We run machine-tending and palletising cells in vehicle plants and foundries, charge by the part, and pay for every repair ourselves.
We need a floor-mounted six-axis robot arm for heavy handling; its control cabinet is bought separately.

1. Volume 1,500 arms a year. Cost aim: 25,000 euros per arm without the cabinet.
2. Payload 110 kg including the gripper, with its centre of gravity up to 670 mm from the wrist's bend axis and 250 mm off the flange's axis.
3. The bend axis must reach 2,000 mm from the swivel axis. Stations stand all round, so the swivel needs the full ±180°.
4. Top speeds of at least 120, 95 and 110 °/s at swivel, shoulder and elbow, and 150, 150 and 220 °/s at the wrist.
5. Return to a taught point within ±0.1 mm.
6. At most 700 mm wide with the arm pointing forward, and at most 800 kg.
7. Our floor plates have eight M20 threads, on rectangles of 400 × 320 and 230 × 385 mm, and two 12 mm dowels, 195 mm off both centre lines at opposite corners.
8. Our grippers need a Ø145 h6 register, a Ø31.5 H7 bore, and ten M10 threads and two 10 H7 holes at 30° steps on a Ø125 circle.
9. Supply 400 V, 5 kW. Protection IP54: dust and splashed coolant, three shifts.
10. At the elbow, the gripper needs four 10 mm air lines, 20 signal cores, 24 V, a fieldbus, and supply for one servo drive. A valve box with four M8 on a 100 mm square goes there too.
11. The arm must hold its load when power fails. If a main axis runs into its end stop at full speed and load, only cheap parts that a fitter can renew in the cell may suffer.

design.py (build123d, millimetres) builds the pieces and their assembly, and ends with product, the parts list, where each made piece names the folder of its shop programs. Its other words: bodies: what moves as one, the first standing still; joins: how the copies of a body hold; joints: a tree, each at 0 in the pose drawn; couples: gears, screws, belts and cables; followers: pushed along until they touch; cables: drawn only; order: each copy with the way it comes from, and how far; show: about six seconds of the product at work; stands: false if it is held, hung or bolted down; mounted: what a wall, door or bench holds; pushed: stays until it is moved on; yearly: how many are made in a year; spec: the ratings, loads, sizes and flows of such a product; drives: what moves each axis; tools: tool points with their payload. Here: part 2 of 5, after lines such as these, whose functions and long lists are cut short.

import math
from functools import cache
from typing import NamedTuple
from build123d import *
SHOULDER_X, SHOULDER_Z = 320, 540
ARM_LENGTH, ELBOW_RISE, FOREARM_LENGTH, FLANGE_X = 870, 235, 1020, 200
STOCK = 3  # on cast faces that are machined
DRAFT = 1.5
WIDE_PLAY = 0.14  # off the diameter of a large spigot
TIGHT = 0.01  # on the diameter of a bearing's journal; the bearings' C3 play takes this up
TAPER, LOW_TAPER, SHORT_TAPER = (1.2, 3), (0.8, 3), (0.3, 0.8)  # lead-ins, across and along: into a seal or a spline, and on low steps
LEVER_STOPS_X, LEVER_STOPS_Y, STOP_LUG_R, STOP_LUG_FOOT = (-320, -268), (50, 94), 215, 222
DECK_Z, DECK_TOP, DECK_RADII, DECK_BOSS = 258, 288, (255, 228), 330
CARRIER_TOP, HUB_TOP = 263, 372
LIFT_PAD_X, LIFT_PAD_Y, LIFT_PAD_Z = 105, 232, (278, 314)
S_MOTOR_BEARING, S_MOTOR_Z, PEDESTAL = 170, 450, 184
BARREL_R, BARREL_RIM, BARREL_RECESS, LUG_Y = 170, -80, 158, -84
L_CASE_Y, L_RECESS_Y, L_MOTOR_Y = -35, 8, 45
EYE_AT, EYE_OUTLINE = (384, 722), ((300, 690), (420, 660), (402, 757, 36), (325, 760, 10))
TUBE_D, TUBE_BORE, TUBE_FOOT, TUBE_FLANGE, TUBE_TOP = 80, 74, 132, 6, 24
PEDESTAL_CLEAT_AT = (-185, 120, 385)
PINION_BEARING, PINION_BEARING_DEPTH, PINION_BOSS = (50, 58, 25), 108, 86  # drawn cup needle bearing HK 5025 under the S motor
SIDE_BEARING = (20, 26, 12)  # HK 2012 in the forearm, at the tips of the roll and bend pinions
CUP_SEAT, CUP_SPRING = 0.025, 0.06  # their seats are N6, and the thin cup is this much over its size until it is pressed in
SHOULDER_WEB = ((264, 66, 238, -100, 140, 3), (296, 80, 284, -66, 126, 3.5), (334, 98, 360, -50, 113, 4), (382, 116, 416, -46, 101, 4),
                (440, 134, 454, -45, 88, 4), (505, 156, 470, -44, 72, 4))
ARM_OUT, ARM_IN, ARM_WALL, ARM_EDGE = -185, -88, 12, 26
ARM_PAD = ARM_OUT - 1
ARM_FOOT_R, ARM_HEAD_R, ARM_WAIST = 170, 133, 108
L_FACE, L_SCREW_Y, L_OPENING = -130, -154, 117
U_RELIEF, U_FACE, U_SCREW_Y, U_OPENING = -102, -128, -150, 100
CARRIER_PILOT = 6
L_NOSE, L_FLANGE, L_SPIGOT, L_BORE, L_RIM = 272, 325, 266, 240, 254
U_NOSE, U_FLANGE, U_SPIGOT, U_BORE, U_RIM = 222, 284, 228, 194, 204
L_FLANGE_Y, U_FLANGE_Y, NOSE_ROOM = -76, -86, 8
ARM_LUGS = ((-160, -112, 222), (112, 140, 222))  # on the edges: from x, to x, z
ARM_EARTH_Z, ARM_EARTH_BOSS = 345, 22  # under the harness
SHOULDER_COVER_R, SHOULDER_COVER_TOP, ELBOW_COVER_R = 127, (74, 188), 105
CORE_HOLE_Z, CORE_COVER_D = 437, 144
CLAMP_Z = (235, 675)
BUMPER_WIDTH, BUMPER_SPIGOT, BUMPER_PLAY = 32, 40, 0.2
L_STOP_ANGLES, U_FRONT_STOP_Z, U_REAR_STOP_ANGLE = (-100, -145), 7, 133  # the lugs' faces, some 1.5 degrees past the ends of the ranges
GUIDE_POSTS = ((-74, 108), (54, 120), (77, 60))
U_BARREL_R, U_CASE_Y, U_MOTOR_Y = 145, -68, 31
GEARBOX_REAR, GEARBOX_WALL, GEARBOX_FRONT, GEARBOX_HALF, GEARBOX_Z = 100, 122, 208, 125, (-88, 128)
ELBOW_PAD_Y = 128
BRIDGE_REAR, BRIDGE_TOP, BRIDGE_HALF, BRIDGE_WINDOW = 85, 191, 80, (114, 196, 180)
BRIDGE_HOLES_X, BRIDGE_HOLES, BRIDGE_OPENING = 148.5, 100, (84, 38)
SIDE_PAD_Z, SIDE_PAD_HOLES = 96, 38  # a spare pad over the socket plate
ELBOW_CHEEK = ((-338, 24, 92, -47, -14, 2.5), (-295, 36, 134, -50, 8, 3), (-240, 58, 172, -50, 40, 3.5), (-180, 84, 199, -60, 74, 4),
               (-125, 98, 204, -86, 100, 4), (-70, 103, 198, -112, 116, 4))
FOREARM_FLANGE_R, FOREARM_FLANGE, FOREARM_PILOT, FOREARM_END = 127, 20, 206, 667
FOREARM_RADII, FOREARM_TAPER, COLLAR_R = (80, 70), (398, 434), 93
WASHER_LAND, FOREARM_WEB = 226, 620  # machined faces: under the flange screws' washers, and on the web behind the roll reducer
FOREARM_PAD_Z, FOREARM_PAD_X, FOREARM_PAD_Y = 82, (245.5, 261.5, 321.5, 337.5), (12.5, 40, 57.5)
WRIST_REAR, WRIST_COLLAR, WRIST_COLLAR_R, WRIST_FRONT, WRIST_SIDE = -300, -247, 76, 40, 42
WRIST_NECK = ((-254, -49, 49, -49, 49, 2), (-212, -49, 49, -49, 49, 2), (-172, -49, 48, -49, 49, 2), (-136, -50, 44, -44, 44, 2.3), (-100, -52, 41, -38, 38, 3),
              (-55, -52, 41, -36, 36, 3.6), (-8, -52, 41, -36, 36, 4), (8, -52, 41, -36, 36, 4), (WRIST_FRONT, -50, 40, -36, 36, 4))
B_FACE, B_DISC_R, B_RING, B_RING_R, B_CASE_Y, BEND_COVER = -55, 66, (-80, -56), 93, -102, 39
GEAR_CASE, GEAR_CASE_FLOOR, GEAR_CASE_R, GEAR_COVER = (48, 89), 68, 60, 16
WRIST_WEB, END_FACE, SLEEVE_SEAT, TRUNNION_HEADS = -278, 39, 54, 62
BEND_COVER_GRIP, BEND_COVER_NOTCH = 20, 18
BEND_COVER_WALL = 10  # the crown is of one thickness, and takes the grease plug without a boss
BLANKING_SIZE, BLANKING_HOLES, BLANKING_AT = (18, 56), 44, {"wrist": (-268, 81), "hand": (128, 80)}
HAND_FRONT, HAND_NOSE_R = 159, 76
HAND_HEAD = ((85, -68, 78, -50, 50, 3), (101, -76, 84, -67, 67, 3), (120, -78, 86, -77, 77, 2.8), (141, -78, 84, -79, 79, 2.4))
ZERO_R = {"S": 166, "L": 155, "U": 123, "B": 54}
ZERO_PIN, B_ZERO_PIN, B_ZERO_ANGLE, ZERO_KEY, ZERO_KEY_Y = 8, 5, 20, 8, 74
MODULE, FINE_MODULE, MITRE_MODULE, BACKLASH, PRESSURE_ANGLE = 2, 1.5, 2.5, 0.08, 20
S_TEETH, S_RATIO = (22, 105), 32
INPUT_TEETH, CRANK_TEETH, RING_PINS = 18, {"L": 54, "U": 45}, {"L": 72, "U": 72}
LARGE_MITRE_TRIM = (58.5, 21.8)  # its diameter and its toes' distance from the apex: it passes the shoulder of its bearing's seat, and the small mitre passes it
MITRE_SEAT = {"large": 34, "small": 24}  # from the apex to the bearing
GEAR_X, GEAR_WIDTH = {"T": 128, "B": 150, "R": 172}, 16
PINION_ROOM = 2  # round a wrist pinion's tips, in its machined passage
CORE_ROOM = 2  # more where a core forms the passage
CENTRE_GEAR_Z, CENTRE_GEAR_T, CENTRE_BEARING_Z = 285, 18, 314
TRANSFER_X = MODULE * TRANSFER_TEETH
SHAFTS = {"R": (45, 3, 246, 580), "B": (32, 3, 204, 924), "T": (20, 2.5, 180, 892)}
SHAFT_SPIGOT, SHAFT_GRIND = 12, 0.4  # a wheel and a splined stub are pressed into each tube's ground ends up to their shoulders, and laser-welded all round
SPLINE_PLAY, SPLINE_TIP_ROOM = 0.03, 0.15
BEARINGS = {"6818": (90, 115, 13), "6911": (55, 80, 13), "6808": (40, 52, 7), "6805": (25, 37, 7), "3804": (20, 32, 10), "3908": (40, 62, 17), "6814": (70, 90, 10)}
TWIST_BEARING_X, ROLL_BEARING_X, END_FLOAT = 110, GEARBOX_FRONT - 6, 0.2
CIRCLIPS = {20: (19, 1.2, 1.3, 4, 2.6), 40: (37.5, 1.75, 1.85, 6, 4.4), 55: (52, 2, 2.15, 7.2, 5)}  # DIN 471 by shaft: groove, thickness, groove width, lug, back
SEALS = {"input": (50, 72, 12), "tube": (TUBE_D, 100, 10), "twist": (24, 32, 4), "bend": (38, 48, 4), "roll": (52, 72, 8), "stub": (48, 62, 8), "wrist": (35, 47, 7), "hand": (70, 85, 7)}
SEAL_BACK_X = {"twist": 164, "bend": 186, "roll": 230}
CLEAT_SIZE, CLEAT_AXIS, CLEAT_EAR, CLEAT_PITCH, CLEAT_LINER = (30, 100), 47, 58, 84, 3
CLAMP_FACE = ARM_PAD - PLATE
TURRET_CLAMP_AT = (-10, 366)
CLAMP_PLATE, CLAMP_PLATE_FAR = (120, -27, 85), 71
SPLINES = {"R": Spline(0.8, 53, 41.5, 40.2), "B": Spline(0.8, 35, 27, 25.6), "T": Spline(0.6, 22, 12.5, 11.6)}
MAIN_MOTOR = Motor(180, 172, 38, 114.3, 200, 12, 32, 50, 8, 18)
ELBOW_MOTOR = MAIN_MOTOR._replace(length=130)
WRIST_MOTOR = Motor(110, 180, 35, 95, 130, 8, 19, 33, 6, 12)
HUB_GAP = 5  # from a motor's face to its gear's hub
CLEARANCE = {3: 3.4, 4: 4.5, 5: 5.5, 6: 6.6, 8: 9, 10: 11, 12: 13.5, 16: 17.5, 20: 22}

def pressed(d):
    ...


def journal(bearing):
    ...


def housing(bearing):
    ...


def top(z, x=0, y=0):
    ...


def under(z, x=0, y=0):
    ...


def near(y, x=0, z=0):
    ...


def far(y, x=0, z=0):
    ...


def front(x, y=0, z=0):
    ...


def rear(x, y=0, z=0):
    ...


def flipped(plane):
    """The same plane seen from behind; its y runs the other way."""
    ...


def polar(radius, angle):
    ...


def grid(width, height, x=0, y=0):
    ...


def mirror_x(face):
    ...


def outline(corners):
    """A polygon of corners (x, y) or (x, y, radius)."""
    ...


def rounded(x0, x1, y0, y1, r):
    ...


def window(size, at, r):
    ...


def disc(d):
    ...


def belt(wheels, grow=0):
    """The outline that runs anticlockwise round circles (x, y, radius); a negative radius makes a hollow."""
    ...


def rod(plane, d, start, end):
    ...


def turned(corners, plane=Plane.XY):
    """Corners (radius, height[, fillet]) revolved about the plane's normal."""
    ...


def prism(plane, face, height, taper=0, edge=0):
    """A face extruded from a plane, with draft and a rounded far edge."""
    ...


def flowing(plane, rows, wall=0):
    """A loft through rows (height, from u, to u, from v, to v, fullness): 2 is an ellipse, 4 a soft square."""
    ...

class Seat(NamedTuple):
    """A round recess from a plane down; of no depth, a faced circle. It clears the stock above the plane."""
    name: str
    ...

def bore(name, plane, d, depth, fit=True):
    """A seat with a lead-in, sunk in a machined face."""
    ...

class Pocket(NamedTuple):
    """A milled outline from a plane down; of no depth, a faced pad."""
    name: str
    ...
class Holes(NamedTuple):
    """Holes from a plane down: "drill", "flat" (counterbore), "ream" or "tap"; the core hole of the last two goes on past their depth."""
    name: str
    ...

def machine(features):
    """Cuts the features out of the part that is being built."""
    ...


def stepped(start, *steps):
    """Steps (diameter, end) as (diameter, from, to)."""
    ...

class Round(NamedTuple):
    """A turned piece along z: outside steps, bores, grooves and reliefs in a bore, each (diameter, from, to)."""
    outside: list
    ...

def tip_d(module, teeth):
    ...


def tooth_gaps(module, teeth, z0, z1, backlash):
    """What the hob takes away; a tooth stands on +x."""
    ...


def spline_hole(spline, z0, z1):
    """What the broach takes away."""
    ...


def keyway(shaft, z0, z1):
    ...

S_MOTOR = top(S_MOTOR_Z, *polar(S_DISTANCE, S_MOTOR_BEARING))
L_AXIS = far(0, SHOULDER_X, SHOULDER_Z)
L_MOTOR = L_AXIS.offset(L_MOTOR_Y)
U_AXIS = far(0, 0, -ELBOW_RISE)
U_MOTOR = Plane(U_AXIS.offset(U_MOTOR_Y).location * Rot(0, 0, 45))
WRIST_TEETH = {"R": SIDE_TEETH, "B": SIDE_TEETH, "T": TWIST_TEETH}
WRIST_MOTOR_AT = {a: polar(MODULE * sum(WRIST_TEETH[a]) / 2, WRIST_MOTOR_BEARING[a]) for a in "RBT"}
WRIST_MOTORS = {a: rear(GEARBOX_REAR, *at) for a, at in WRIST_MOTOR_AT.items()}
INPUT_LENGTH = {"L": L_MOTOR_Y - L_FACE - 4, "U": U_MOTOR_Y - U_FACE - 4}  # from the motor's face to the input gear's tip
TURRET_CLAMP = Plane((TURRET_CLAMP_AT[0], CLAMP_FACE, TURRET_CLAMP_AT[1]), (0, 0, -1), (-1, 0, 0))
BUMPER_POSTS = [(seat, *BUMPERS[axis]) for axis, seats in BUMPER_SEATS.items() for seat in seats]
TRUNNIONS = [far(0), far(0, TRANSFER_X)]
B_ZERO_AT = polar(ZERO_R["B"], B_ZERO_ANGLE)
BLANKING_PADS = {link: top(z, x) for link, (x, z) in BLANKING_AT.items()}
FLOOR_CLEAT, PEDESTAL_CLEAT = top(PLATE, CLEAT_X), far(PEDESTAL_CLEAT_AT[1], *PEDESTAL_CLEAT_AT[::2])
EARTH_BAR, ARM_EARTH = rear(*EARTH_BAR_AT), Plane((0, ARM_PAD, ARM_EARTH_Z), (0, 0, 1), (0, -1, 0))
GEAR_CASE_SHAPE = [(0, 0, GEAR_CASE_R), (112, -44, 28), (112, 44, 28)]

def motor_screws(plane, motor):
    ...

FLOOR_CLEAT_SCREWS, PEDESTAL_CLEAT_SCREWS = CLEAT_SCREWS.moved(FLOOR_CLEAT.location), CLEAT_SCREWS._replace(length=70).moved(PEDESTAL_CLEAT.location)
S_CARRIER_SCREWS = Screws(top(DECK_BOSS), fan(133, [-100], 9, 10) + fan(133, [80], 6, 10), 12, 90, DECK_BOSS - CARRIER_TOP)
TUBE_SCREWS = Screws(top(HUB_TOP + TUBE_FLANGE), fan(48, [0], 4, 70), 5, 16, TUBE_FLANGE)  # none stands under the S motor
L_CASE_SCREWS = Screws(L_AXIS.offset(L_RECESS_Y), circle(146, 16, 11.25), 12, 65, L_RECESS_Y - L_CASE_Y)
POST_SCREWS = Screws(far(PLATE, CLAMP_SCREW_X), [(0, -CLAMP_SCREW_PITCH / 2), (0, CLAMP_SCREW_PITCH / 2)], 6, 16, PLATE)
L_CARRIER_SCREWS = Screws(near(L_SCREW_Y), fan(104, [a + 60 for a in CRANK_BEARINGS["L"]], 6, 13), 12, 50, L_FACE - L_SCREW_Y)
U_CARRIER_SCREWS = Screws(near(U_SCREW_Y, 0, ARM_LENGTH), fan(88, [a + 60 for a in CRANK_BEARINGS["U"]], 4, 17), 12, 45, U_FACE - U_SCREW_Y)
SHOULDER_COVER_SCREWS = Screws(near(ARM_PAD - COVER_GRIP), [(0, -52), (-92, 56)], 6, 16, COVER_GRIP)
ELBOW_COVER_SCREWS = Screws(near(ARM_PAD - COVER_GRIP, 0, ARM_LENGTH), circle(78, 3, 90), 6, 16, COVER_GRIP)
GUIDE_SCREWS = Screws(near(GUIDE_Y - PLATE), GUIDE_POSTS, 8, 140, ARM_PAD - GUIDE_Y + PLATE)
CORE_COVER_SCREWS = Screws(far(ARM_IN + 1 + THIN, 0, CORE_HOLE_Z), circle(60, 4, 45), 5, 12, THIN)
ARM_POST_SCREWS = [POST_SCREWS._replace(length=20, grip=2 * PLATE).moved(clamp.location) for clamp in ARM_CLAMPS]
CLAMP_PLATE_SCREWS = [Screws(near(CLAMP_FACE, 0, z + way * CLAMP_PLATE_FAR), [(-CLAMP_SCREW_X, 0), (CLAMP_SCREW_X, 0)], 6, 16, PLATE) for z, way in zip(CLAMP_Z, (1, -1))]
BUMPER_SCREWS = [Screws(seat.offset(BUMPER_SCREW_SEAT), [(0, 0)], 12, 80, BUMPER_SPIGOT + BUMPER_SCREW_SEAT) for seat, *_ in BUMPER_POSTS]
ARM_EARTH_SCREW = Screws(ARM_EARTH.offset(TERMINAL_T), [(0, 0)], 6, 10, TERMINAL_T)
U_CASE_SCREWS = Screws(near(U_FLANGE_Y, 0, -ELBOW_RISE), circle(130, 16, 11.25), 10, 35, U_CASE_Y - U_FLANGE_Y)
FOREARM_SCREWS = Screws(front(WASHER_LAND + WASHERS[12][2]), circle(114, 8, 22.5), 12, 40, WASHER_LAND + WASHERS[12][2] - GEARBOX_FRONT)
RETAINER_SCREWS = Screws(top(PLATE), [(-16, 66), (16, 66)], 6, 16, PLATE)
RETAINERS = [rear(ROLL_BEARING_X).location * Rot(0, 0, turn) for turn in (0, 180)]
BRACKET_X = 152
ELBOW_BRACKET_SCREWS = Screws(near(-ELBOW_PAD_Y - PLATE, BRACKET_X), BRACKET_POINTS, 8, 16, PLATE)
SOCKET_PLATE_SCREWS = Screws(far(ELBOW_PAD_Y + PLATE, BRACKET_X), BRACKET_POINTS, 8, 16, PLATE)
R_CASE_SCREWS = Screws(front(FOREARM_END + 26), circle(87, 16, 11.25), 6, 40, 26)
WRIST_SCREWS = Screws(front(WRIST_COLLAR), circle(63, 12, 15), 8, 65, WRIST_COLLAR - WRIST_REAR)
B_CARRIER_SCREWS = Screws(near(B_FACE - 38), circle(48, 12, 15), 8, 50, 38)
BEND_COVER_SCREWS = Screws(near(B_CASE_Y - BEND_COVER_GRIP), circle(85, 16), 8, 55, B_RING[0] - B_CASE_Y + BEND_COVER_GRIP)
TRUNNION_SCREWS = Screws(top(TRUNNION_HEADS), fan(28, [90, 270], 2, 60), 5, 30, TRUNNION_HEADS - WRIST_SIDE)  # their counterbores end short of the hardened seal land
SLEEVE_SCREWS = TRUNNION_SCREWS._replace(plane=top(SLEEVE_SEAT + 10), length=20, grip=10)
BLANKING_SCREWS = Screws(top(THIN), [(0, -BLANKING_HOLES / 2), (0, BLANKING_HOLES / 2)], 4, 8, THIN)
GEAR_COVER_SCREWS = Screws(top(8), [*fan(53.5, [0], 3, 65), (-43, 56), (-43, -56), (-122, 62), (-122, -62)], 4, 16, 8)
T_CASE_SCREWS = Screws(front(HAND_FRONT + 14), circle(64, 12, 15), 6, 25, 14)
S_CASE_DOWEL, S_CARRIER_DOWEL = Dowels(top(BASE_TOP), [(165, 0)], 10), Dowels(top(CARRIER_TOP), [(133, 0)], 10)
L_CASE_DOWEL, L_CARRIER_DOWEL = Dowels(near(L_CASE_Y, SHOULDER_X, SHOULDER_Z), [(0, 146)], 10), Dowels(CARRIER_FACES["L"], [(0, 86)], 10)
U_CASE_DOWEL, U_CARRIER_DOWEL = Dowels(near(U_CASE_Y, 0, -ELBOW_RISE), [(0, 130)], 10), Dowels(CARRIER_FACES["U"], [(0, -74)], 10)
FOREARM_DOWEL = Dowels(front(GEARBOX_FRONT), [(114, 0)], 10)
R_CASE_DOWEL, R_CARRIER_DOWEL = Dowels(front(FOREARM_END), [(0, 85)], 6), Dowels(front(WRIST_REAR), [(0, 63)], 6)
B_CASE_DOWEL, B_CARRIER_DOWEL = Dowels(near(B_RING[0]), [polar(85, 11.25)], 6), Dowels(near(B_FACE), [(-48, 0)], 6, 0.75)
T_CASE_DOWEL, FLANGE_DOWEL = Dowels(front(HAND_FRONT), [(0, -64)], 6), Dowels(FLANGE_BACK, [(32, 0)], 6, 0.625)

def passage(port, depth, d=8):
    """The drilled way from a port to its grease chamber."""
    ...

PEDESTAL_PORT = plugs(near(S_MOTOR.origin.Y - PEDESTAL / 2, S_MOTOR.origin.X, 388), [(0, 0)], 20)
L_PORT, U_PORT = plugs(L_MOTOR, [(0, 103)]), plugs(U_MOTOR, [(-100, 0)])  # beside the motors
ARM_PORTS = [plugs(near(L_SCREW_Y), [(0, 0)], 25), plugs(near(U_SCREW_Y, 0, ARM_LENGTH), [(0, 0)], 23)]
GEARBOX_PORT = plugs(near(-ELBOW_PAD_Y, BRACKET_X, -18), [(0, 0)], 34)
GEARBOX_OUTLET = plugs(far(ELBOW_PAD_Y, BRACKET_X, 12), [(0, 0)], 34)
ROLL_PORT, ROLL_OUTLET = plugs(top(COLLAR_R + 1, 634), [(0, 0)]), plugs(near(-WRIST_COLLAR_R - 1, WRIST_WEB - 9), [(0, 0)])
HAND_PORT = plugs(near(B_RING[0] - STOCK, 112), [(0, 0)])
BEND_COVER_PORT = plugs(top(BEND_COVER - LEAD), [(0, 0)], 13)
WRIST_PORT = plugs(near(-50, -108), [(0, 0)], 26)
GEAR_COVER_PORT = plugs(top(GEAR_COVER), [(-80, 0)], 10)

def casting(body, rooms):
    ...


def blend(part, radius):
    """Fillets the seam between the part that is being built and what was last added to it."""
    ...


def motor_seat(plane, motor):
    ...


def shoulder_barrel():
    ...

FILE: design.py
@cache
def turret_body():
    with BuildPart() as part:
        a, b = DECK_RADII
        add(prism(top(DECK_Z), belt([(a - b, 0, b), (b - a, 0, b)]), DECK_TOP - DECK_Z, 3, 12))
        add(turned([(0, DECK_Z + 4), (206, DECK_Z + 4), (205, DECK_TOP + 0.5), (186, DECK_TOP + 3, 20), (151, DECK_BOSS + STOCK, 8), (121, DECK_BOSS + STOCK, 3), (118, 352, 12),
                    (60, 357, 8), (56, HUB_TOP + STOCK), (0, HUB_TOP + STOCK)]))
        half = PEDESTAL / 2 + 3
        add(prism(S_MOTOR.offset(DECK_Z + 4 - S_MOTOR_Z), rounded(-half, half, -half, half, 16), S_MOTOR_Z + STOCK - DECK_Z - 4, 1))
        x, y, z = PEDESTAL_CLEAT_AT
        add(prism(top(DECK_Z + 4), rounded(x - 18, x + 18, y - 20, y + STOCK, 3), z + CLEAT_SIZE[1] / 2 - DECK_Z, 0, 2))  # a rib for the trunk's cleat
        add(Solid.make_cone(60, 63, S_MOTOR_Z - HUB_TOP + 2, top(HUB_TOP + STOCK)), mode=Mode.SUBTRACT)  # room for the cable tube's flange
        for x, y in grid(2 * LIFT_PAD_X, 2 * LIFT_PAD_Y - 96):
            add(prism(top(DECK_Z, x, y), rounded(-20, 20, -53, 53, 17), 76, DRAFT, 14))
        add(prism(top(DECK_Z + 4, TURRET_CLAMP_AT[0]), rounded(-36, 36, CLAMP_FACE - 5, -150, 8), 74, DRAFT, 5))
        blend(part, 8)
        add(prism(under(DECK_Z + 2, STOP_LUG_R), rounded(-20, 20, -20, 20, 14), DECK_Z + 2 - STOP_LUG_FOOT, DRAFT, 2))  # meets the stop lever over its whole thickness
        blend(part, 5)
        add(flowing(Plane.XY, SHOULDER_WEB))
        add(shoulder_barrel())
        blend(part, 12)
        add(prism(near(-16), outline([(72, 340), (150, 340), (150, 500), (72, 500, 12)]), 20, 0, 4))  # gusset from the hub to the shoulder; its root has no fillet
        ahead, behind = L_STOP_ANGLES
        teeth = ((165, ahead, 0), (165, (ahead + behind) / 2, 0), (165, behind, 0), (240, behind, 4), (238, behind + 4, 4), (200, behind + 13, 12), (200, ahead - 10, 12), (238, ahead - 4, 4), (240, ahead, 4))
        add(prism(near(-20, SHOULDER_X, SHOULDER_Z), outline([(*polar(r, angle), corner) for r, angle, corner in teeth]), -20 - LUG_Y, 0, 2))  # the two stops, on one foot
        add(prism(near(-8), outline(EYE_OUTLINE), 20, 0, 3))  # lifting eye
        blend(part, 5)
        add(prism(front(SHOULDER_X + 70), outline([(24, 520), (33, 470, 30), (112, 376), (150, 376), (150, 520)]), 110), mode=Mode.SUBTRACT)  # a land on the web's lip
        add(rod(L_AXIS, 240, 0, L_MOTOR_Y + STOCK + 1))
    return part.solid()


@cache
def turret_rooms():
    with BuildPart() as gear_room:
        add(turned([(0, 215), (108, 215), (111, DECK_Z), (111, CENTRE_BEARING_Z + 1, 6), (53, CENTRE_BEARING_Z + 1), (52, CENTRE_BEARING_Z + 10), (36, CENTRE_BEARING_Z + 10),
                    (36, HUB_TOP + 30), (0, HUB_TOP + 30)]))
        add(prism(S_MOTOR.offset(280 - S_MOTOR_Z), rounded(-76, 56, -76, 76, 20), 134, 0, 10))
        add(rod(S_MOTOR, PINION_BOSS, -PINION_BEARING_DEPTH - 4, 0), mode=Mode.SUBTRACT)
        add([rod(S_MOTOR, PINION_BEARING[1] - 2 * STOCK, -PINION_BEARING_DEPTH - 10, -20), rod(S_MOTOR, 48, -40, 34)])
    flange, spigot = L_FLANGE / 2 - 2, L_SPIGOT / 2 - 4
    reducer_room = turned([(0, BARREL_RIM - 30), (flange, BARREL_RIM - 30), (flange, L_CASE_Y - STOCK), (spigot, L_CASE_Y - STOCK), (spigot, -4, 4), (86, -4, 6), (86, 20, 10), (24, 20),
                           (24, L_MOTOR_Y + STOCK + 1), (0, L_MOTOR_Y + STOCK + 1)], L_AXIS)
    motor_room = turned([(0, L_MOTOR_Y + STOCK), (116, L_MOTOR_Y + STOCK, 3), (119, L_RECESS_Y + STOCK, 6), (BARREL_RECESS - 1, L_RECESS_Y + STOCK, 6), (BARREL_RECESS + 1, 170), (0, 170)], L_AXIS)
    with BuildPart() as hollow:  # the web is cored out through its window
        add(prism(near(62), outline([(158, 470, 6), (146, 372, 30), (166, 298, 18), (246, 298, 40), (340, 356, 6), (228, 368, 150)]), 78, 0, 5))
        add(prism(near(170), belt([(178, 362, 20), (232, 326, 20)]), 290))
    return [gear_room.solid(), reducer_room, motor_room, hollow.solid()]

def turret_cuts():
    seat = near(L_CASE_Y, SHOULDER_X, SHOULDER_Z)
    pads = [near(-LIFT_PAD_Y), far(LIFT_PAD_Y)]
    face, spigot, seal, _, threads = motor_seat(S_MOTOR, MAIN_MOTOR)
    _, outer, width = PINION_BEARING
    hub = under(CENTRE_BEARING_Z + 2)
    return [bore("carrier seat", under(DECK_Z), 294, CARRIER_TOP - DECK_Z), S_CARRIER_DOWEL.sliding(), Holes("zero hole", under(DECK_Z), [(0, -ZERO_R["S"])], ZERO_PIN, 64, "ream"),
            Seat("bearing face", hub, 130, above=2), bore("centre bearing", hub, housing("6818"), BEARINGS["6818"][2] - 2), Seat("inner ring relief", hub, 106, 13, above=1),
            face._replace(d=PEDESTAL * 1.45), spigot, seal, bore("pinion passage", S_MOTOR.offset(-17), outer + 6, PINION_BEARING_DEPTH - width - 17, False),
            bore("pinion bearing", S_MOTOR.offset(width - PINION_BEARING_DEPTH), outer - CUP_SEAT, width), bore("bearing shoulder", S_MOTOR.offset(-PINION_BEARING_DEPTH), outer - 4, 6, False),
            threads, Seat("tube face", top(HUB_TOP), 118),
            bore("tube seat", top(HUB_TOP), TUBE_D, HUB_TOP - CENTRE_BEARING_Z - 14), TUBE_SCREWS.tapped("tube threads"),
            S_CARRIER_SCREWS.sunk("carrier screw seats"), S_CARRIER_SCREWS.clear("carrier screw holes"),
            Seat("reducer face", seat, L_FLANGE + 4, above=L_CASE_Y - LUG_Y + 3), bore("reducer spigot", seat, L_SPIGOT, 28), L_CASE_DOWEL.tight(),
            *motor_seat(L_MOTOR, MAIN_MOTOR), L_CASE_SCREWS.sunk("case screw seats"), L_CASE_SCREWS.clear("case screw holes"),
            Holes("lifting eye", near(-28), [EYE_AT], 22, 22),
            *(Pocket("lifting pad", pad, rounded(x - 26, x + 26, DECK_Z - 10, 344, 10)) for pad in pads for x in (-LIFT_PAD_X, LIFT_PAD_X)),
            *(Holes("lifting threads", pad, [(x, z) for x in (-LIFT_PAD_X, LIFT_PAD_X) for z in LIFT_PAD_Z], 12, 20, "tap") for pad in pads),
            Pocket("clamp face", near(CLAMP_FACE, TURRET_CLAMP_AT[0]), rounded(-46, 46, 300, 350, 10)), POST_SCREWS.moved(TURRET_CLAMP.location).tapped("clamp threads"),
            Pocket("cleat face", PEDESTAL_CLEAT, window((CLEAT_SIZE[0] + 20, CLEAT_SIZE[1] + 16), (0, 6), 10), above=STOCK + 1), PEDESTAL_CLEAT_SCREWS.tapped("cleat threads"),
            Seat("port face", PEDESTAL_PORT.plane, 30), PEDESTAL_PORT, L_PORT, passage(L_PORT, 53)]


def make_turret():
    with BuildPart() as part:
        add(casting(turret_body(), turret_rooms()))
        machine(turret_cuts())
    return part.solid()


def arm_outline(grow=0):
    side = [(ARM_WAIST + 900, 425, -900), (ARM_WAIST + 700, 650, -700)]
    return belt([(0, 0, ARM_FOOT_R), *side, (0, ARM_LENGTH, ARM_HEAD_R), *((-x, z, r) for x, z, r in side[::-1])], grow)


def shoulder_cover_outline(grow=0):
    x, z = SHOULDER_COVER_TOP
    return belt([(0, 0, SHOULDER_COVER_R), (x - 6, z - 6, 6), (6 - x, z - 6, 6)], grow)


def clamp_plate_outline(grow=0):
    width, z0, z1 = CLAMP_PLATE
    return rounded(-width / 2 - grow, width / 2 + grow, z0 - grow, z1 + grow, 6 + grow)


ARM_PARTING, NOTCH_Y = L_FACE - 2, ARM_OUT + 32
ARM_NOTCHES = [polar(ARM_FOOT_R - 2, a) for a in (0, 180, 240, 300)] + [tuple(Vector(polar(ARM_HEAD_R - 2, a)) + Vector(0, ARM_LENGTH))[:2] for a in (0, 60, 120, 180)]
CLAMP_PADS = [Pos(0, z) * Rot(0, 0, turn) for z, turn in zip(CLAMP_Z, (0, 180))]


@cache
def arm_body():
    outer, inner, lift = near(ARM_OUT + 1), far(ARM_IN - 1), STOCK + 2
    with BuildPart() as part:
        add(prism(near(ARM_PARTING), arm_outline(), ARM_PARTING - ARM_OUT, DRAFT, ARM_EDGE))
        add(prism(far(ARM_PARTING), arm_outline(), ARM_IN - ARM_PARTING, DRAFT, 14))
        add(prism(outer, shoulder_cover_outline(), lift, 10))
        add(prism(outer, Pos(0, ARM_LENGTH) * Face(Wire.make_circle(ELBOW_COVER_R)), lift, 10))
        add([prism(outer, pad * clamp_plate_outline(), lift, 10) for pad in CLAMP_PADS])
        add(prism(inner, Pos(0, CORE_HOLE_Z) * Face(Wire.make_circle(CORE_COVER_D / 2 + 2)), lift, 10))
        add([prism(seat.offset(ARM_PARTING - ARM_IN - 1), disc(post), ARM_IN + 1 + STOCK - ARM_PARTING, DRAFT) for seat, _, _, post in BUMPER_POSTS])
        edge_post, _, _, post = BUMPER_POSTS[-1]
        add(prism(flipped(edge_post.offset(ARM_PARTING - ARM_IN - 1)), disc(post), 26, DRAFT, 8))  # it stands half out of the rear edge
        add(prism(ARM_EARTH.offset(-2), disc(ARM_EARTH_BOSS), lift, 10))
        for x0, x1, z in ARM_LUGS:
            lug = rounded(x0, x1, z - 16, z + 16, 6)
            add([prism(near(ARM_PARTING), lug, 6, DRAFT, 3), prism(far(ARM_PARTING), mirror_x(lug), 28, DRAFT, 4)])
    return part.solid()


@cache
def arm_rooms():
    with BuildPart() as part:
        extrude(near(ARM_IN - ARM_WALL).location * arm_outline(-ARM_WALL - 1), ARM_IN - ARM_OUT - 2 * ARM_WALL, dir=(0, -1, 0))
        fillet(part.edges().filter_by(Axis.Y, reverse=True), ARM_EDGE - ARM_WALL)
        add([rod(near(0), 2 * L_OPENING, -L_SCREW_Y, 30 - ARM_OUT), rod(near(0, 0, ARM_LENGTH), 2 * U_OPENING, -U_SCREW_Y, 30 - ARM_OUT), rod(far(0, 0, CORE_HOLE_Z), 96, ARM_PARTING, ARM_IN + 30)])
        hubs = [turned([(0, 80), (r + 40, 80), (r, -y + STOCK, 20), (0, -y + STOCK)], near(0, 0, z)) for r, y, z in ((165, L_SCREW_Y, 0), (135, U_SCREW_Y, ARM_LENGTH))]
        add([*hubs, *(rod(seat, post, ARM_OUT - ARM_IN, 0) for seat, _, _, post in BUMPER_POSTS)], mode=Mode.SUBTRACT)
        bosses = [(x, z, 24) for x, z in [*SHOULDER_COVER_SCREWS.points, *GUIDE_POSTS]] + [(x, z + ARM_LENGTH, 22) for x, z in ELBOW_COVER_SCREWS.points] + [(x, z, 58) for x, z in ARM_NOTCHES]
        add([rod(near(0, x, z), d, 90, -ARM_PAD + STOCK if d < 50 else -ARM_OUT - 2) for x, z, d in bosses], mode=Mode.SUBTRACT)
    return [part.solid()]


def arm_cuts():
    pad, head = near(ARM_PAD), far(U_RELIEF, 0, ARM_LENGTH)
    l_room, u_room = far(L_FACE + CARRIER_PILOT), far(U_FACE + CARRIER_PILOT, 0, ARM_LENGTH)
    return [Seat("L case room", l_room, L_NOSE + NOSE_ROOM, above=ARM_IN - L_FACE), bore("L carrier seat", l_room, L_RIM, CARRIER_PILOT), L_CARRIER_DOWEL.sliding(),
            Seat("elbow relief", head, 304, above=20), Seat("U case room", u_room, U_NOSE + NOSE_ROOM, above=U_RELIEF - U_FACE), bore("U carrier seat", u_room, U_RIM, CARRIER_PILOT),
            U_CARRIER_DOWEL.sliding(),
            *(Holes(f"{axis} zero hole", face, [(ZERO_R[axis], 0)], ZERO_PIN, face.origin.Y - NOTCH_Y + 1, "ream") for axis, face in (("L", far(ARM_IN)), ("U", head))),
            Seat("core cover pad", far(ARM_IN + 1, 0, CORE_HOLE_Z), CORE_COVER_D + 12), CORE_COVER_SCREWS.tapped("core cover threads"),
            *(cut for seat, _, collar, post in BUMPER_POSTS for cut in (Seat("bumper pad", seat, post + 6), bore("collar seat", seat, collar, BUMPER_SPIGOT))),
            *(screw.tapped("bumper thread") for screw in BUMPER_SCREWS), Seat("earth face", ARM_EARTH, ARM_EARTH_BOSS + 6), ARM_EARTH_SCREW.tapped("earth thread"),
            Pocket("shoulder cover pad", pad, shoulder_cover_outline(6)), Seat("elbow cover pad", near(ARM_PAD, 0, ARM_LENGTH), 2 * ELBOW_COVER_R + 12),
            *(Pocket("clamp pad", pad, at * clamp_plate_outline(5)) for at in CLAMP_PADS),
            Holes("rim notches", near(NOTCH_Y), ARM_NOTCHES, 36, 0, "flat", 40),
            *(cut for axis, screws in (("L", L_CARRIER_SCREWS), ("U", U_CARRIER_SCREWS)) for cut in (screws.sunk(f"{axis} screw seats"), screws.clear(f"{axis} screw holes"))),
            *(Holes("port seat", port.plane, port.points, 20, 0, "flat", 8) for port in ARM_PORTS), *ARM_PORTS,
            SHOULDER_COVER_SCREWS.tapped("shoulder cover threads"), ELBOW_COVER_SCREWS.tapped("elbow cover threads"), GUIDE_SCREWS.tapped("guide threads"),
            *(screws.tapped("clamp threads") for screws in ARM_POST_SCREWS + CLAMP_PLATE_SCREWS)]


def make_lower_arm():
    with BuildPart() as part:
        add(casting(arm_body(), arm_rooms()))
        machine(arm_cuts())
    return part.solid()


@cache
def elbow_body():
    (low, high), half = GEARBOX_Z, GEARBOX_HALF
    with BuildPart() as part:
        add(prism(front(GEARBOX_REAR - STOCK), outline([(-half, low, 14), (half, low, 14), (half, 84, 24), (72, high, 20), (-72, high, 20), (-half, 84, 24)]), 99, 0, 10))
        add(turned([(0, 180), (FOREARM_FLANGE_R, 180, 5), (FOREARM_FLANGE_R, GEARBOX_FRONT + STOCK), (0, GEARBOX_FRONT + STOCK)], front(0)))
        bridge = outline([(GEARBOX_REAR - 2, 100), (GEARBOX_FRONT - 2, 100), (GEARBOX_FRONT - 2, BRIDGE_TOP + STOCK), (BRIDGE_REAR, BRIDGE_TOP + STOCK), (BRIDGE_REAR, 164, 6), (GEARBOX_REAR - 2, 154)])
        add(prism(near(BRIDGE_HALF + 1), bridge, 2 * BRIDGE_HALF + 2) & prism(top(90), rounded(BRIDGE_REAR - 1, GEARBOX_FRONT - 3, -BRIDGE_HALF, BRIDGE_HALF, 12), 110))
        add([prism(pad, rounded(-32, 32, -56, 80, 10), STOCK + 5, 10) for pad in (near(2 - half, BRACKET_X), far(half - 2, BRACKET_X))])
        add(flowing(Plane.XY, ELBOW_CHEEK))
        blend(part, 8)
        add(turned([(0, U_CASE_Y - STOCK), (U_BARREL_R, U_CASE_Y - STOCK), (U_BARREL_R, -34, 12), (122, -8, 20), (117, U_MOTOR_Y + STOCK), (0, U_MOTOR_Y + STOCK)], U_AXIS))
        add(prism(far(BRIDGE_HALF - 10, BRACKET_X), rounded(-30, 30, 70, SIDE_PAD_Z + 13, 6), ELBOW_PAD_Y + STOCK - BRIDGE_HALF + 10))
        front_stop = outline([(120, U_FRONT_STOP_Z), (204, U_FRONT_STOP_Z, 5), (204, 42, 5), (120, 80)])
        tip = polar(197, U_REAR_STOP_ANGLE)  # it stays under the wrist motors
        rear_stop = outline([polar(120, U_REAR_STOP_ANGLE), (-20, 118), (-60, tip[1], 20), (*tip, 2)])
        add([prism(near(-24, 0, -ELBOW_RISE), lug, -24 - LUG_Y, 0, 2) for lug in (front_stop, rear_stop)])
    return part.solid()


def pinion_passage(axis):
    return tip_d(MODULE, WRIST_TEETH[axis][0]) + 2 * PINION_ROOM


@cache
def elbow_rooms():
    x0, x1, z1 = BRIDGE_WINDOW
    side = pinion_passage("R") / 2 + CORE_ROOM  # the core forms the wall between a side pinion and the forearm screw beside it
    lobes = [(*WRIST_MOTOR_AT["R"], side), (*WRIST_MOTOR_AT["T"], pinion_passage("T") / 2 - STOCK), (*WRIST_MOTOR_AT["B"], side), (0, -16, 50)]
    with BuildPart() as gear_room:
        add(prism(rear(GEARBOX_FRONT - 22), mirror_x(belt(lobes)), GEARBOX_FRONT - 22 - GEARBOX_WALL, 0, 4))
        cored = [(-100, 100, 30), (-100, -48, 40), (-24, -205, 20), (36, -205, 20), (100, -48, 40), (100, 100, 30)]
        add(prism(front(GEARBOX_WALL + 3), outline(cored), 48, 0, 8))  # the corners and the cheek are cored out
        add(rod(front(0), 130, GEARBOX_FRONT - 30, GEARBOX_FRONT + 40))
        add([rod(front(0, *WRIST_MOTOR_AT[a]), 2 * side, GEARBOX_FRONT - 30, GEARBOX_FRONT + 40) for a in "RB"])
    reducer_room = turned([(0, U_CASE_Y - 40), (U_SPIGOT / 2 - 4, U_CASE_Y - 40), (U_SPIGOT / 2 - 4, -17, 4), (84, -17, 6), (84, 6, 10), (24, 6), (24, U_MOTOR_Y + STOCK + 1), (0, U_MOTOR_Y + STOCK + 1)], U_AXIS)
    motor_room = rod(U_AXIS, MAIN_MOTOR.circle + 52, U_MOTOR_Y + STOCK, 170)
    with BuildPart() as tunnel:
        add(prism(near(BRIDGE_HALF + 30), rounded(x0, x1, GEARBOX_Z[1] + 1, z1, 10), 2 * BRIDGE_HALF + 60))
        add(prism(front(x1 - 20), window(BRIDGE_OPENING, (0, z1 - 2 - BRIDGE_OPENING[1] / 2), 8), 50))
    return [gear_room.solid(), reducer_room, motor_room, tunnel.solid()]


def elbow_cuts():
    case, face, pads = near(U_CASE_Y, 0, -ELBOW_RISE), front(GEARBOX_FRONT), (near(-ELBOW_PAD_Y, BRACKET_X), far(ELBOW_PAD_Y, BRACKET_X))
    wall, seat = front(GEARBOX_WALL - 1), TWIST_BEARING_X - END_FLOAT
    return [Seat("reducer face", case, 2 * U_BARREL_R + 2, above=30), bore("reducer spigot", case, U_SPIGOT, 49), U_CASE_SCREWS.tapped("reducer threads"), U_CASE_DOWEL.tight(),
            *motor_seat(U_MOTOR, ELBOW_MOTOR),
            Seat("forearm face", face, 2 * FOREARM_FLANGE_R + 6), bore("forearm spigot", face, FOREARM_PILOT, 7), Seat("gear passage", face, FOREARM_PILOT - 2, 23, above=1),
            FOREARM_SCREWS.tapped("forearm threads"), FOREARM_DOWEL.tight(),
            Seat("bearing face", wall, 44, above=2), bore("twist bearing", wall, housing("3804"), wall.origin.X - seat), Seat("inner ring relief", front(seat), 27, 2, above=1),
            Pocket("motor face", rear(GEARBOX_REAR), rounded(-140, 140, -86, 146, 12), above=5),
            *(bore("motor spigot", plane, WRIST_MOTOR.spigot, 4) for plane in WRIST_MOTORS.values()),
            *(Seat("pinion passage", plane, pinion_passage(a), (GEAR_X[a] + GEAR_WIDTH + 4 if a == "T" else GEARBOX_WALL + 2) - GEARBOX_REAR, above=1) for a, plane in WRIST_MOTORS.items()),
            *(motor_screws(plane, WRIST_MOTOR).tapped("motor threads") for plane in WRIST_MOTORS.values()),
            *(Pocket("bracket pad", pad, rounded(-38, 38, -62, height, 12)) for pad, height in zip(pads, (86, SIDE_PAD_Z + 20))),
            Holes("spare threads", pads[1], [(side * SIDE_PAD_HOLES / 2, SIDE_PAD_Z) for side in (-1, 1)], 8, 14, "tap"),
            ELBOW_BRACKET_SCREWS.tapped("bracket threads"), SOCKET_PLATE_SCREWS.tapped("plate threads"), GEARBOX_PORT, GEARBOX_OUTLET, U_PORT, passage(U_PORT, 52),
            Pocket("accessory pad", top(BRIDGE_TOP), rounded(BRIDGE_REAR - 8, GEARBOX_FRONT + 6, -BRIDGE_HALF - 8, BRIDGE_HALF + 8, 10)),
            Holes("accessory threads", top(BRIDGE_TOP), grid(BRIDGE_HOLES, BRIDGE_HOLES, BRIDGE_HOLES_X), 8, 14, "tap")]


def make_elbow_housing():
    with BuildPart() as part:
        add(casting(elbow_body(), elbow_rooms()))
        machine(elbow_cuts())
    return part.solid()


@cache
def forearm_body():
    (root, tube), back, seat = FOREARM_RADII, GEARBOX_FRONT - 6 - STOCK, GEARBOX_FRONT + FOREARM_FLANGE
    with BuildPart() as part:
        add(turned([(0, back), (FOREARM_PILOT / 2 + STOCK, back), (FOREARM_PILOT / 2 + STOCK, GEARBOX_FRONT - STOCK), (FOREARM_FLANGE_R, GEARBOX_FRONT - STOCK), (FOREARM_FLANGE_R, seat, 3),
                    (root, seat, 14), (root, FOREARM_TAPER[0], 60), (tube, FOREARM_TAPER[1], 60), (tube, 604, 24), (COLLAR_R, 640, 10), (COLLAR_R, FOREARM_END + STOCK), (0, FOREARM_END + STOCK)], front(0)))
        add(prism(top(30), rounded(seat + 5, 352, -2, 72, 10), FOREARM_PAD_Z + STOCK - 30, DRAFT))
        blend(part, 3)
        add(prism(ROLL_PORT.plane.offset(-24), disc(24), 24 + STOCK, DRAFT))
    return part.solid()


@cache
def forearm_rooms():
    """The bores for the bearing and its seal, the dry tube, and ahead of its web the roll reducer's grease chamber."""
    web = FOREARM_WEB + STOCK
    return [turned([(0, GEARBOX_FRONT - 50), (37, GEARBOX_FRONT - 50), (37, 212), (33, 212), (33, 227), (29, 227), (29, 242), (58, 250, 12), (58, web - 22, 14), (27, web - 18), (27, web),
                    (62, web, 4), (70, web + 9, 8), (70, FOREARM_END + 50), (0, FOREARM_END + 50)], front(0))]


class Spigot(NamedTuple):
    """A round boss that is left standing on a faced circle."""
    name: str
    plane: Plane
    d: float
    boss: float
    above: float = 12

    def tools(self):
        return [turned([(self.boss / 2, 0), (self.d / 2, 0), (self.d / 2, self.above), (self.boss / 2, self.above)], self.plane)]


def forearm_cuts():
    back, end, pad, (x0, x1, x2, x3), (y0, y1, y2) = rear(ROLL_BEARING_X), front(FOREARM_END), top(FOREARM_PAD_Z), FOREARM_PAD_X, FOREARM_PAD_Y
    holes, width, web = FOREARM_SCREWS._replace(plane=rear(GEARBOX_FRONT)), BEARINGS["6911"][2], front(FOREARM_WEB)
    cups, (race, cup, cup_width) = [rear(ROLL_BEARING_X, *WRIST_MOTOR_AT[a]) for a in "RB"], SIDE_BEARING
    return [Seat("spigot face", back, FOREARM_PILOT + 12), Spigot("flange face", rear(GEARBOX_FRONT), 2 * FOREARM_FLANGE_R + 6, FOREARM_PILOT - WIDE_PLAY),
            bore("roll bearing", back, housing("6911"), width), bore("roll seal", back.offset(-width), SEALS["roll"][1], SEAL_BACK_X["roll"] - ROLL_BEARING_X - width),
            *(RETAINER_SCREWS.moved(place).tapped("retainer threads") for place in RETAINERS),
            *(bore("pinion bearing", plane, cup - CUP_SEAT, cup_width) for plane in cups), *(Seat("journal room", plane.offset(-cup_width), race + 3, 2, above=1) for plane in cups),
            holes.clear("flange holes"), FOREARM_DOWEL.sliding("flange dowel hole", FOREARM_FLANGE + 1),
            Spigot("washer land", front(WASHER_LAND), 2 * FOREARM_FLANGE_R + 6, 200, 4),
            Seat("reducer face", end, 2 * COLLAR_R + 6), bore("reducer spigot", end, 148, 24), R_CASE_SCREWS.tapped("reducer threads"), R_CASE_DOWEL.tight(),
            Seat("seal face", web, 76, above=5), bore("stub seal", web, *SEALS["stub"][1:]), Seat("port face", ROLL_PORT.plane, 28, above=5), ROLL_PORT, passage(ROLL_PORT, 30),
            Pocket("accessory pad", pad, rounded(232, 360, -10, 80, 9), above=4),
            Holes("M8 threads", pad, [(x, y) for x in (x0, x3) for y in (y0, y2)], 8, 14, "tap"),
            Holes("M6 threads", pad, [(x1, y0), (x2, y0)], 6, 11, "tap"), Holes("M5 threads", pad, [(x1, y1), (x2, y1)], 5, 9, "tap")]


def make_forearm():
    with BuildPart() as part:
        add(casting(forearm_body(), forearm_rooms()))
        machine(forearm_cuts())
    return part.solid()


def blanking_pad(link):
    width, length = BLANKING_SIZE
    return prism(BLANKING_PADS[link].offset(-20), rounded(-width / 2 - 3, width / 2 + 3, -length / 2 - 3, length / 2 + 3, 5), 20, DRAFT)


def zero_slot(y, x0, x1):
    return Pocket("zero slot", far(y), belt([(-x, 0, ZERO_KEY / 2) for x in (x0, x1)]), y - ZERO_KEY_Y, 1)

@cache
def wrist_body():
    r, collar = WRIST_COLLAR_R, WRIST_COLLAR + STOCK
    with BuildPart() as part:
        add(flowing(front(0), WRIST_NECK))
        add(turned([(0, WRIST_REAR - STOCK), (r, WRIST_REAR - STOCK), (r, collar, 4), (53, collar, 4), (46, WRIST_COLLAR + 12), (0, WRIST_COLLAR + 12)], front(0)))
        blend(part, 8)
        add(turned([(0, 33), (B_DISC_R, 34, 5), (B_DISC_R, STOCK - B_FACE), (0, STOCK - B_FACE)], near(0)))
        add(turned([(0, 20), (35.5, 20), (35.5, WRIST_SIDE + STOCK), (0, WRIST_SIDE + STOCK)], far(0)))
        add([blanking_pad("wrist"), prism(under(-30, -274), rounded(-9, 9, -12, 12, 4), 51, 3, 2), prism(top(30), rounded(-30, 10, -20, 14, 5), 8, 3)])
        add(prism(ROLL_OUTLET.plane.offset(-10), disc(20), 10 + STOCK))
    return part.solid()


@cache
def wrist_rooms():
    web = WRIST_WEB - STOCK
    return [turned([(0, WRIST_REAR - 40), (38, WRIST_REAR - 40), (38, web, 3), (17.5, web), (17.5, web + 18), (38, web + 20, 6), (38, -180, 60), (25, -105, 60), (25, WRIST_FRONT + 36), (0, WRIST_FRONT + 36)], front(0))]


def wrist_cuts():
    back, bend, side, end, zero = rear(WRIST_REAR), near(B_FACE), far(WRIST_SIDE), front(END_FACE), far(37)
    outer, shoulder = housing("3908"), MITRE_SEAT["large"] + BEARINGS["3908"][2]
    holes = WRIST_SCREWS._replace(plane=back)
    return [Seat("roll face", back, 2 * WRIST_COLLAR_R + 6), bore("roll pilot", back, 100, 5), holes.clear("flange holes"), R_CARRIER_DOWEL.sliding(depth=15),
            Spigot("screw land", front(WRIST_COLLAR), 2 * WRIST_COLLAR_R + 6, 110, 6),
            Seat("seal face", rear(WRIST_WEB), 64, above=5), bore("wrist seal", rear(WRIST_WEB), *SEALS["wrist"][1:]), Seat("sleeve passage", rear(WRIST_WEB), SEALS["wrist"][0] + 6, 18, above=1),
            Seat("end face", end, 66, above=3), bore("pinion bearing", end, outer, END_FACE + shoulder), Seat("circlip room", front(-shoulder), 54, 4, above=1),
            Seat("bend face", bend, 2 * B_DISC_R + 6), bore("wheel bearing", bend, outer, -B_FACE - MITRE_SEAT["large"]), Seat("wheel passage", bend, LARGE_MITRE_TRIM[0] + 1, 45, above=1),
            B_CARRIER_SCREWS.tapped("carrier threads"), B_CARRIER_DOWEL.tight(),
            Seat("trunnion face", side, 80), bore("trunnion seat", side, 46, 32), TRUNNION_SCREWS.moved(TRUNNIONS[0].location).tapped("trunnion threads"),
            Holes("zero seat", zero, [B_ZERO_AT], 10, 0, "flat", 6), Holes("zero hole", zero, [B_ZERO_AT], B_ZERO_PIN, 4, "ream"), zero_slot(WRIST_COLLAR_R, WRIST_REAR - 6, WRIST_REAR + 18),
            Seat("port face", WRIST_PORT.plane, 30), WRIST_PORT, Seat("outlet face", ROLL_OUTLET.plane, 24, above=5), ROLL_OUTLET, passage(ROLL_OUTLET, 42),
            BLANKING_SCREWS.moved(BLANKING_PADS["wrist"].location).tapped("blanking threads")]


def make_wrist_body():
    with BuildPart() as part:
        add(casting(wrist_body(), wrist_rooms()))
        machine(wrist_cuts())
    return part.solid()


@cache
def hand_body():
    with BuildPart() as part:
        add(flowing(front(0), HAND_HEAD))
        add(prism(near(-20), belt([(86, -8, 28), (108, 0, 30), (86, 8, 28)]), 6, 0, 4))
        add(prism(far(-20), mirror_x(belt([(86, -8, 28), (108, 0, 30), (86, 8, 28)])), 72))  # the bevel pair's boss
        add(rod(near(0), 2 * B_DISC_R + 8, 28, 60), mode=Mode.SUBTRACT)
        add(turned([(0, 130), (HAND_NOSE_R, 130), (HAND_NOSE_R, HAND_FRONT + STOCK), (0, HAND_FRONT + STOCK)], front(0)))
        add(prism(near(B_RING[1]), belt([(0, 0, B_RING_R), (108, -46, 30), (108, 46, 30)]), B_RING[1] - B_RING[0] + STOCK, 0, 2))
        add(prism(near(GEAR_CASE[1] + STOCK), belt(GEAR_CASE_SHAPE), GEAR_CASE[1] + STOCK - GEAR_CASE[0], 0, 4))
        add(blanking_pad("hand"))
    return part.solid()


@cache
def hand_rooms():
    gear_room = prism(near(GEAR_CASE[1] + 30), belt([(0, 0, 48), (TRANSFER_X, 0, 48)]), GEAR_CASE[1] + 28 - GEAR_CASE_FLOOR, 0, 2)
    reducer_room = turned([(0, 96), (25, 96, 4), (25, 126, 3), (51, 126, 3), (51, HAND_FRONT + 40), (0, HAND_FRONT + 40)], front(0))
    return [gear_room, reducer_room, rod(near(0), 140, 50, 110), rod(far(0), 78, 44, GEAR_CASE_FLOOR + 3)]


def hand_cuts():
    ring, case, nose, floor, width = near(B_RING[0]), far(GEAR_CASE[1]), front(HAND_FRONT), far(GEAR_CASE_FLOOR), BEARINGS["6814"][2]
    sleeve = far(SLEEVE_SEAT, TRANSFER_X)
    return [Seat("reducer face", ring, 2 * B_RING_R + 4), bore("reducer spigot", ring, 148, 26), BEND_COVER_SCREWS.tapped("reducer threads"), B_CASE_DOWEL.tight(),
            Pocket("cover face", case, mirror_x(belt(GEAR_CASE_SHAPE, 6))), GEAR_COVER_SCREWS.moved(case.location).tapped("cover threads"),
            Holes("zero hole", case, [B_ZERO_AT], B_ZERO_PIN, GEAR_CASE[1] - GEAR_CASE[0] + 1, "ream"),
            Seat("bearing face", floor, 95.5, above=5), bore("support bearing", floor, BEARINGS["6814"][1] - TIGHT, width), bore("hand seal", floor.offset(-width), *SEALS["hand"][1:]),
            Seat("sleeve face", sleeve, 71, above=GEAR_CASE_FLOOR + 3 - SLEEVE_SEAT), bore("sleeve seat", sleeve, 46, SLEEVE_SEAT - 8),
            SLEEVE_SCREWS.moved(TRUNNIONS[1].location).tapped("sleeve threads"),
            Seat("twist face", nose, 2 * HAND_NOSE_R + 6), bore("twist spigot", nose, 110, 23), T_CASE_SCREWS.tapped("twist threads"), T_CASE_DOWEL.tight(), HAND_PORT, passage(HAND_PORT, 62),
            BLANKING_SCREWS.moved(BLANKING_PADS["hand"].location).tapped("blanking threads")]


def make_hand():
    with BuildPart() as part:
        add(casting(hand_body(), hand_rooms()))
        machine(hand_cuts())
    return part.solid()


@cache
def bend_cover_body():
    return turned([(0, BEND_COVER - BEND_COVER_WALL), (62, BEND_COVER - 2 - BEND_COVER_WALL, 10), (63, -STOCK), (B_RING_R + 0.4, -STOCK), (B_RING_R - 0.4, 26, 8), (64, BEND_COVER - 2, 40), (0, BEND_COVER)])


def bend_cover_cuts():
    screws = BEND_COVER_SCREWS.moved(near(B_CASE_Y).location.inverse())
    return [Seat("joint face", under(0), 2 * B_RING_R + 8), bore("spigot seat", under(0), 132, 5), screws.sunk("screw notches", 20)._replace(d=BEND_COVER_NOTCH),
            screws._replace(grip=BEND_COVER_GRIP).clear(), BEND_COVER_PORT]


def make_bend_cover():
    with BuildPart() as part:
        add(bend_cover_body())
        machine(bend_cover_cuts())
    return part.solid()


@cache
def gear_cover_body():
    with BuildPart() as part:
        add(prism(top(-STOCK), mirror_x(belt(GEAR_CASE_SHAPE)), GEAR_COVER + STOCK, DRAFT, 9))
        add(prism(top(-STOCK), belt([(0, 0, 45), (-TRANSFER_X, 0, 45)]), GEAR_COVER + STOCK - 8, 5, 3), mode=Mode.SUBTRACT)
    return part.solid()


def gear_cover_cuts():
    zero = GEAR_COVER_SCREWS._replace(points=[B_ZERO_AT])
    return [Pocket("joint face", under(0), mirror_x(belt(GEAR_CASE_SHAPE, 5))), GEAR_COVER_SCREWS.sunk(), GEAR_COVER_SCREWS.clear(), GEAR_COVER_PORT,
            zero.sunk("zero seat"), zero._replace(d=B_ZERO_PIN).clear("zero hole")]


def make_gear_cover():
    with BuildPart() as part:
        add(gear_cover_body())
        machine(gear_cover_cuts())
    return part.solid()


# ================================================================ gears, shafts and turned pieces, each along z
class Gear(NamedTuple):
    """A turned blank with teeth between two heights; its bore may have a keyway (shaft, from, to) or a spline (spline, from, to)."""
    blank: Round
    module: float
    teeth: int
    span: tuple
    keyed: tuple = ()
    splined: tuple = ()
    backlash: float = BACKLASH

    def cut(self):
        """Turns the blank and cuts teeth, keyway and spline, in the part that is being built."""
        add(self.blank.solid())
        add(tooth_gaps(self.module, self.teeth, self.span[0] - 1, self.span[1] + 1, self.backlash), mode=Mode.SUBTRACT)
        if self.keyed:
            add(keyway(*self.keyed), mode=Mode.SUBTRACT)
        if self.splined:
            add(spline_hole(*self.splined), mode=Mode.SUBTRACT)


def splined(axis, blank, span):
    """A shaft with this axis's spline between two heights; the rest of that step is the waist that the hob runs out in."""
    spline = SPLINES[axis]
    _, z0, z1 = next(step for step in blank.outside if step[0] == spline.major)
    waist = (spline.waist, z0, span[0]) if z0 < span[0] else (spline.waist, span[1], z1)
    return Gear(blank._replace(grooves=[waist]), spline.module, spline.teeth, span, backlash=SPLINE_PLAY)


def clip_groove(shaft, face):
    """The DIN 471 groove beyond the face that the circlip holds."""
    groove, _, width, *_ = CIRCLIPS[shaft]
    return groove, face, face + width


INPUT_HUB, INPUT_SCREW_SEAT, PINION_HUB, PINION_SCREW_SEAT = 56, 117, 30, {"R": 75, "B": 75, "T": 35}
UNDERCUT, UNDERCUT_D = 4.15, {32: 40, 19: 25.5}  # at the floor of a motor gear's bore: the keyway's slotting tool runs out in it


def keyed_gear(motor, module, teeth, span, outside, screw_seat, counterbore, **more):
    """A gear that is keyed on a motor's shaft, and drawn against its end by an axial screw."""
    depth = motor.reach - HUB_GAP
    inside = stepped(0, (motor.shaft, depth), (CLEARANCE[motor.tapped], screw_seat), (counterbore, outside[-1][2]))
    blank = Round(outside, inside, reliefs=[(UNDERCUT_D[motor.shaft], depth - UNDERCUT, depth)], **more)
    return Gear(blank, module, teeth, span, (motor.shaft, 0, depth - UNDERCUT))


def motor_gear(module, teeth, length, width, waist, hub):
    """An input gear for the large motors: a ground hub that runs in the oil seal, and a waist for the hob."""
    land = SEALS["input"][0]
    return keyed_gear(MAIN_MOTOR, module, teeth, (length - width, length), stepped(0, (land, hub), (tip_d(module, teeth), length)), INPUT_SCREW_SEAT, 14,
                      grooves=[(waist, length - width - 24, length - width)], leads={(land, hub): LOW_TAPER})


def wrist_pinion(axis):
    """The roll and bend pinions go on to a journal that runs in a needle bearing."""
    teeth, origin, (race, _, width) = WRIST_TEETH[axis][0], GEARBOX_REAR + HUB_GAP, SIDE_BEARING
    start, cup = GEAR_X[axis] - origin, ROLL_BEARING_X - origin
    steps = [(PINION_HUB, start), (tip_d(MODULE, teeth), start + GEAR_WIDTH), *([(race + 4, cup - 1), (race, cup + width)] if axis in "RB" else [])]
    return keyed_gear(WRIST_MOTOR, MODULE, teeth, (start, start + GEAR_WIDTH), stepped(0, *steps), PINION_SCREW_SEAT[axis], 11)


def tube_seat(axis):
    """The ground bore in the ends of a drive tube."""
    d, wall, *_ = SHAFTS[axis]
    return d - 2 * wall + SHAFT_GRIND


def wheel(axis, start, before, seal, bearing, inside, grooves=()):
    """A wheel along the forearm: its teeth, a shoulder and a journal for the next bearing, the land of a seal, and the spigot in its tube."""
    (d, _, tube, _), teeth, span = SHAFTS[axis], WRIST_TEETH[axis][1], (GEAR_X[axis], GEAR_X[axis] + GEAR_WIDTH)
    (size, shoulder, x0, x1), land = bearing, (SEALS[seal][0], SEAL_BACK_X[seal] + 2)
    outside = stepped(start, *before, (tip_d(MODULE, teeth), span[1]), (shoulder, x0), (journal(size), x1), land, (d, tube), (pressed(tube_seat(axis)), tube + SHAFT_SPIGOT))
    blank = Round(outside, stepped(start, *inside[:-1], (inside[-1], tube + SHAFT_SPIGOT)), grooves, leads={land: TAPER, (journal(size), x1): SHORT_TAPER})
    return Gear(blank, MODULE, teeth, span)


def inner_seats(axis, size, seal):
    """The bores in a wheel's rear face, for the bearing and the seal of the wheel behind it."""
    return [(housing(size), GEAR_X[axis] + BEARINGS[size][2]), (SEALS[seal][1], SEAL_BACK_X[seal])]


INPUT_GEARS = {axis: motor_gear(FINE_MODULE, INPUT_TEETH, INPUT_LENGTH[axis] - HUB_GAP, 14, 22, INPUT_HUB) for axis in "LU"}
SWIVEL_PINION = motor_gear(MODULE, S_TEETH[0], S_MOTOR_Z - HUB_GAP - CENTRE_GEAR_Z + 2, CENTRE_GEAR_T + 4, 38, PINION_BEARING_DEPTH)  # its hub is the needles' race
CENTRE_SEAT, CENTRE_PILOT, CENTRE_BORE = CENTRE_BEARING_Z - CENTRE_GEAR_Z, 90, TUBE_D + 2
CENTRE_GEAR = Gear(Round(stepped(0, (tip_d(MODULE, S_TEETH[1]), CENTRE_GEAR_T), (96, CENTRE_SEAT), (journal("6818"), 42)), stepped(0, (CENTRE_PILOT, 5), (CENTRE_BORE, 42))),
                   MODULE, S_TEETH[1], (0, CENTRE_GEAR_T))
PINIONS = {axis: wrist_pinion(axis) for axis in "RBT"}
# Each wheel carries the one before it in a bearing and stands on its shoulder, so the stack is shut in between the gearbox's rear wall and the forearm
ROLL_CLIP_X = ROLL_BEARING_X + BEARINGS["6911"][2]
WHEELS = {
    "R": wheel("R", GEAR_X["R"], [], "roll", ("6911", 62, ROLL_BEARING_X, ROLL_CLIP_X + 5), [*inner_seats("R", "6808", "bend"), (42, 192), 35], [clip_groove(55, ROLL_CLIP_X)]),
    "B": wheel("B", GEAR_X["B"], [], "bend", ("6808", 43, GEAR_X["R"], GEAR_X["R"] + 8), [*inner_seats("B", "6805", "twist"), (26, 170), 22.5]),
    "T": wheel("T", TWIST_BEARING_X, [(journal("3804"), TWIST_BEARING_X + BEARINGS["3804"][2]), (23, GEAR_X["T"])], "twist", ("6805", 28, GEAR_X["B"], GEAR_X["B"] + 8), [8])}
# From the apex of a mitre gear: the hubs' ends, the stubs' splines, and on a mitre shaft its journal's end, its spline and its end washer
MITRE_END = {"large": 70, "small": 39}
BEND_SPLINE, TWIST_SPLINE = (43, MITRE_END["large"]), (19, MITRE_END["small"])
MITRE_JOURNAL_END, MITRE_SPLINE, MITRE_WASHER_Z = 46, (58, 82), 83
ROLL_SPLINE_X, STUB_LAND = (632, 660), (SEALS["stub"][0], FOREARM_WEB + 2)


def roll_stub():
    """Along the forearm: the spigot in the tube, the land of the seal behind the roll reducer, and the spline."""
    (d, _, _, tube), tip = SHAFTS["R"], (SPLINES["R"].major, ROLL_SPLINE_X[1])
    outside = stepped(tube - SHAFT_SPIGOT, (pressed(tube_seat("R")), tube), (d, tube + 16), STUB_LAND, tip)
    return splined("R", Round(outside, [(35, tube - SHAFT_SPIGOT, tip[1])], leads={STUB_LAND: TAPER, tip: TAPER}), ROLL_SPLINE_X)


def mitre_stub(axis, d, span, waist, bore, *shank):
    """From the wrist centre back: the spline in a mitre gear, the waist, and the collar and spigot at the tube."""
    tube, major = FOREARM_LENGTH - SHAFTS[axis][3], SPLINES[axis].major
    outside = stepped(span[0], (major, span[1] + waist), *shank, (d, tube), (pressed(tube_seat(axis)), tube + SHAFT_SPIGOT))
    return splined(axis, Round(outside, [(bore, span[0], tube + SHAFT_SPIGOT)], leads={(major, span[0]): TAPER, (d, span[1] + waist): LOW_TAPER}), span)
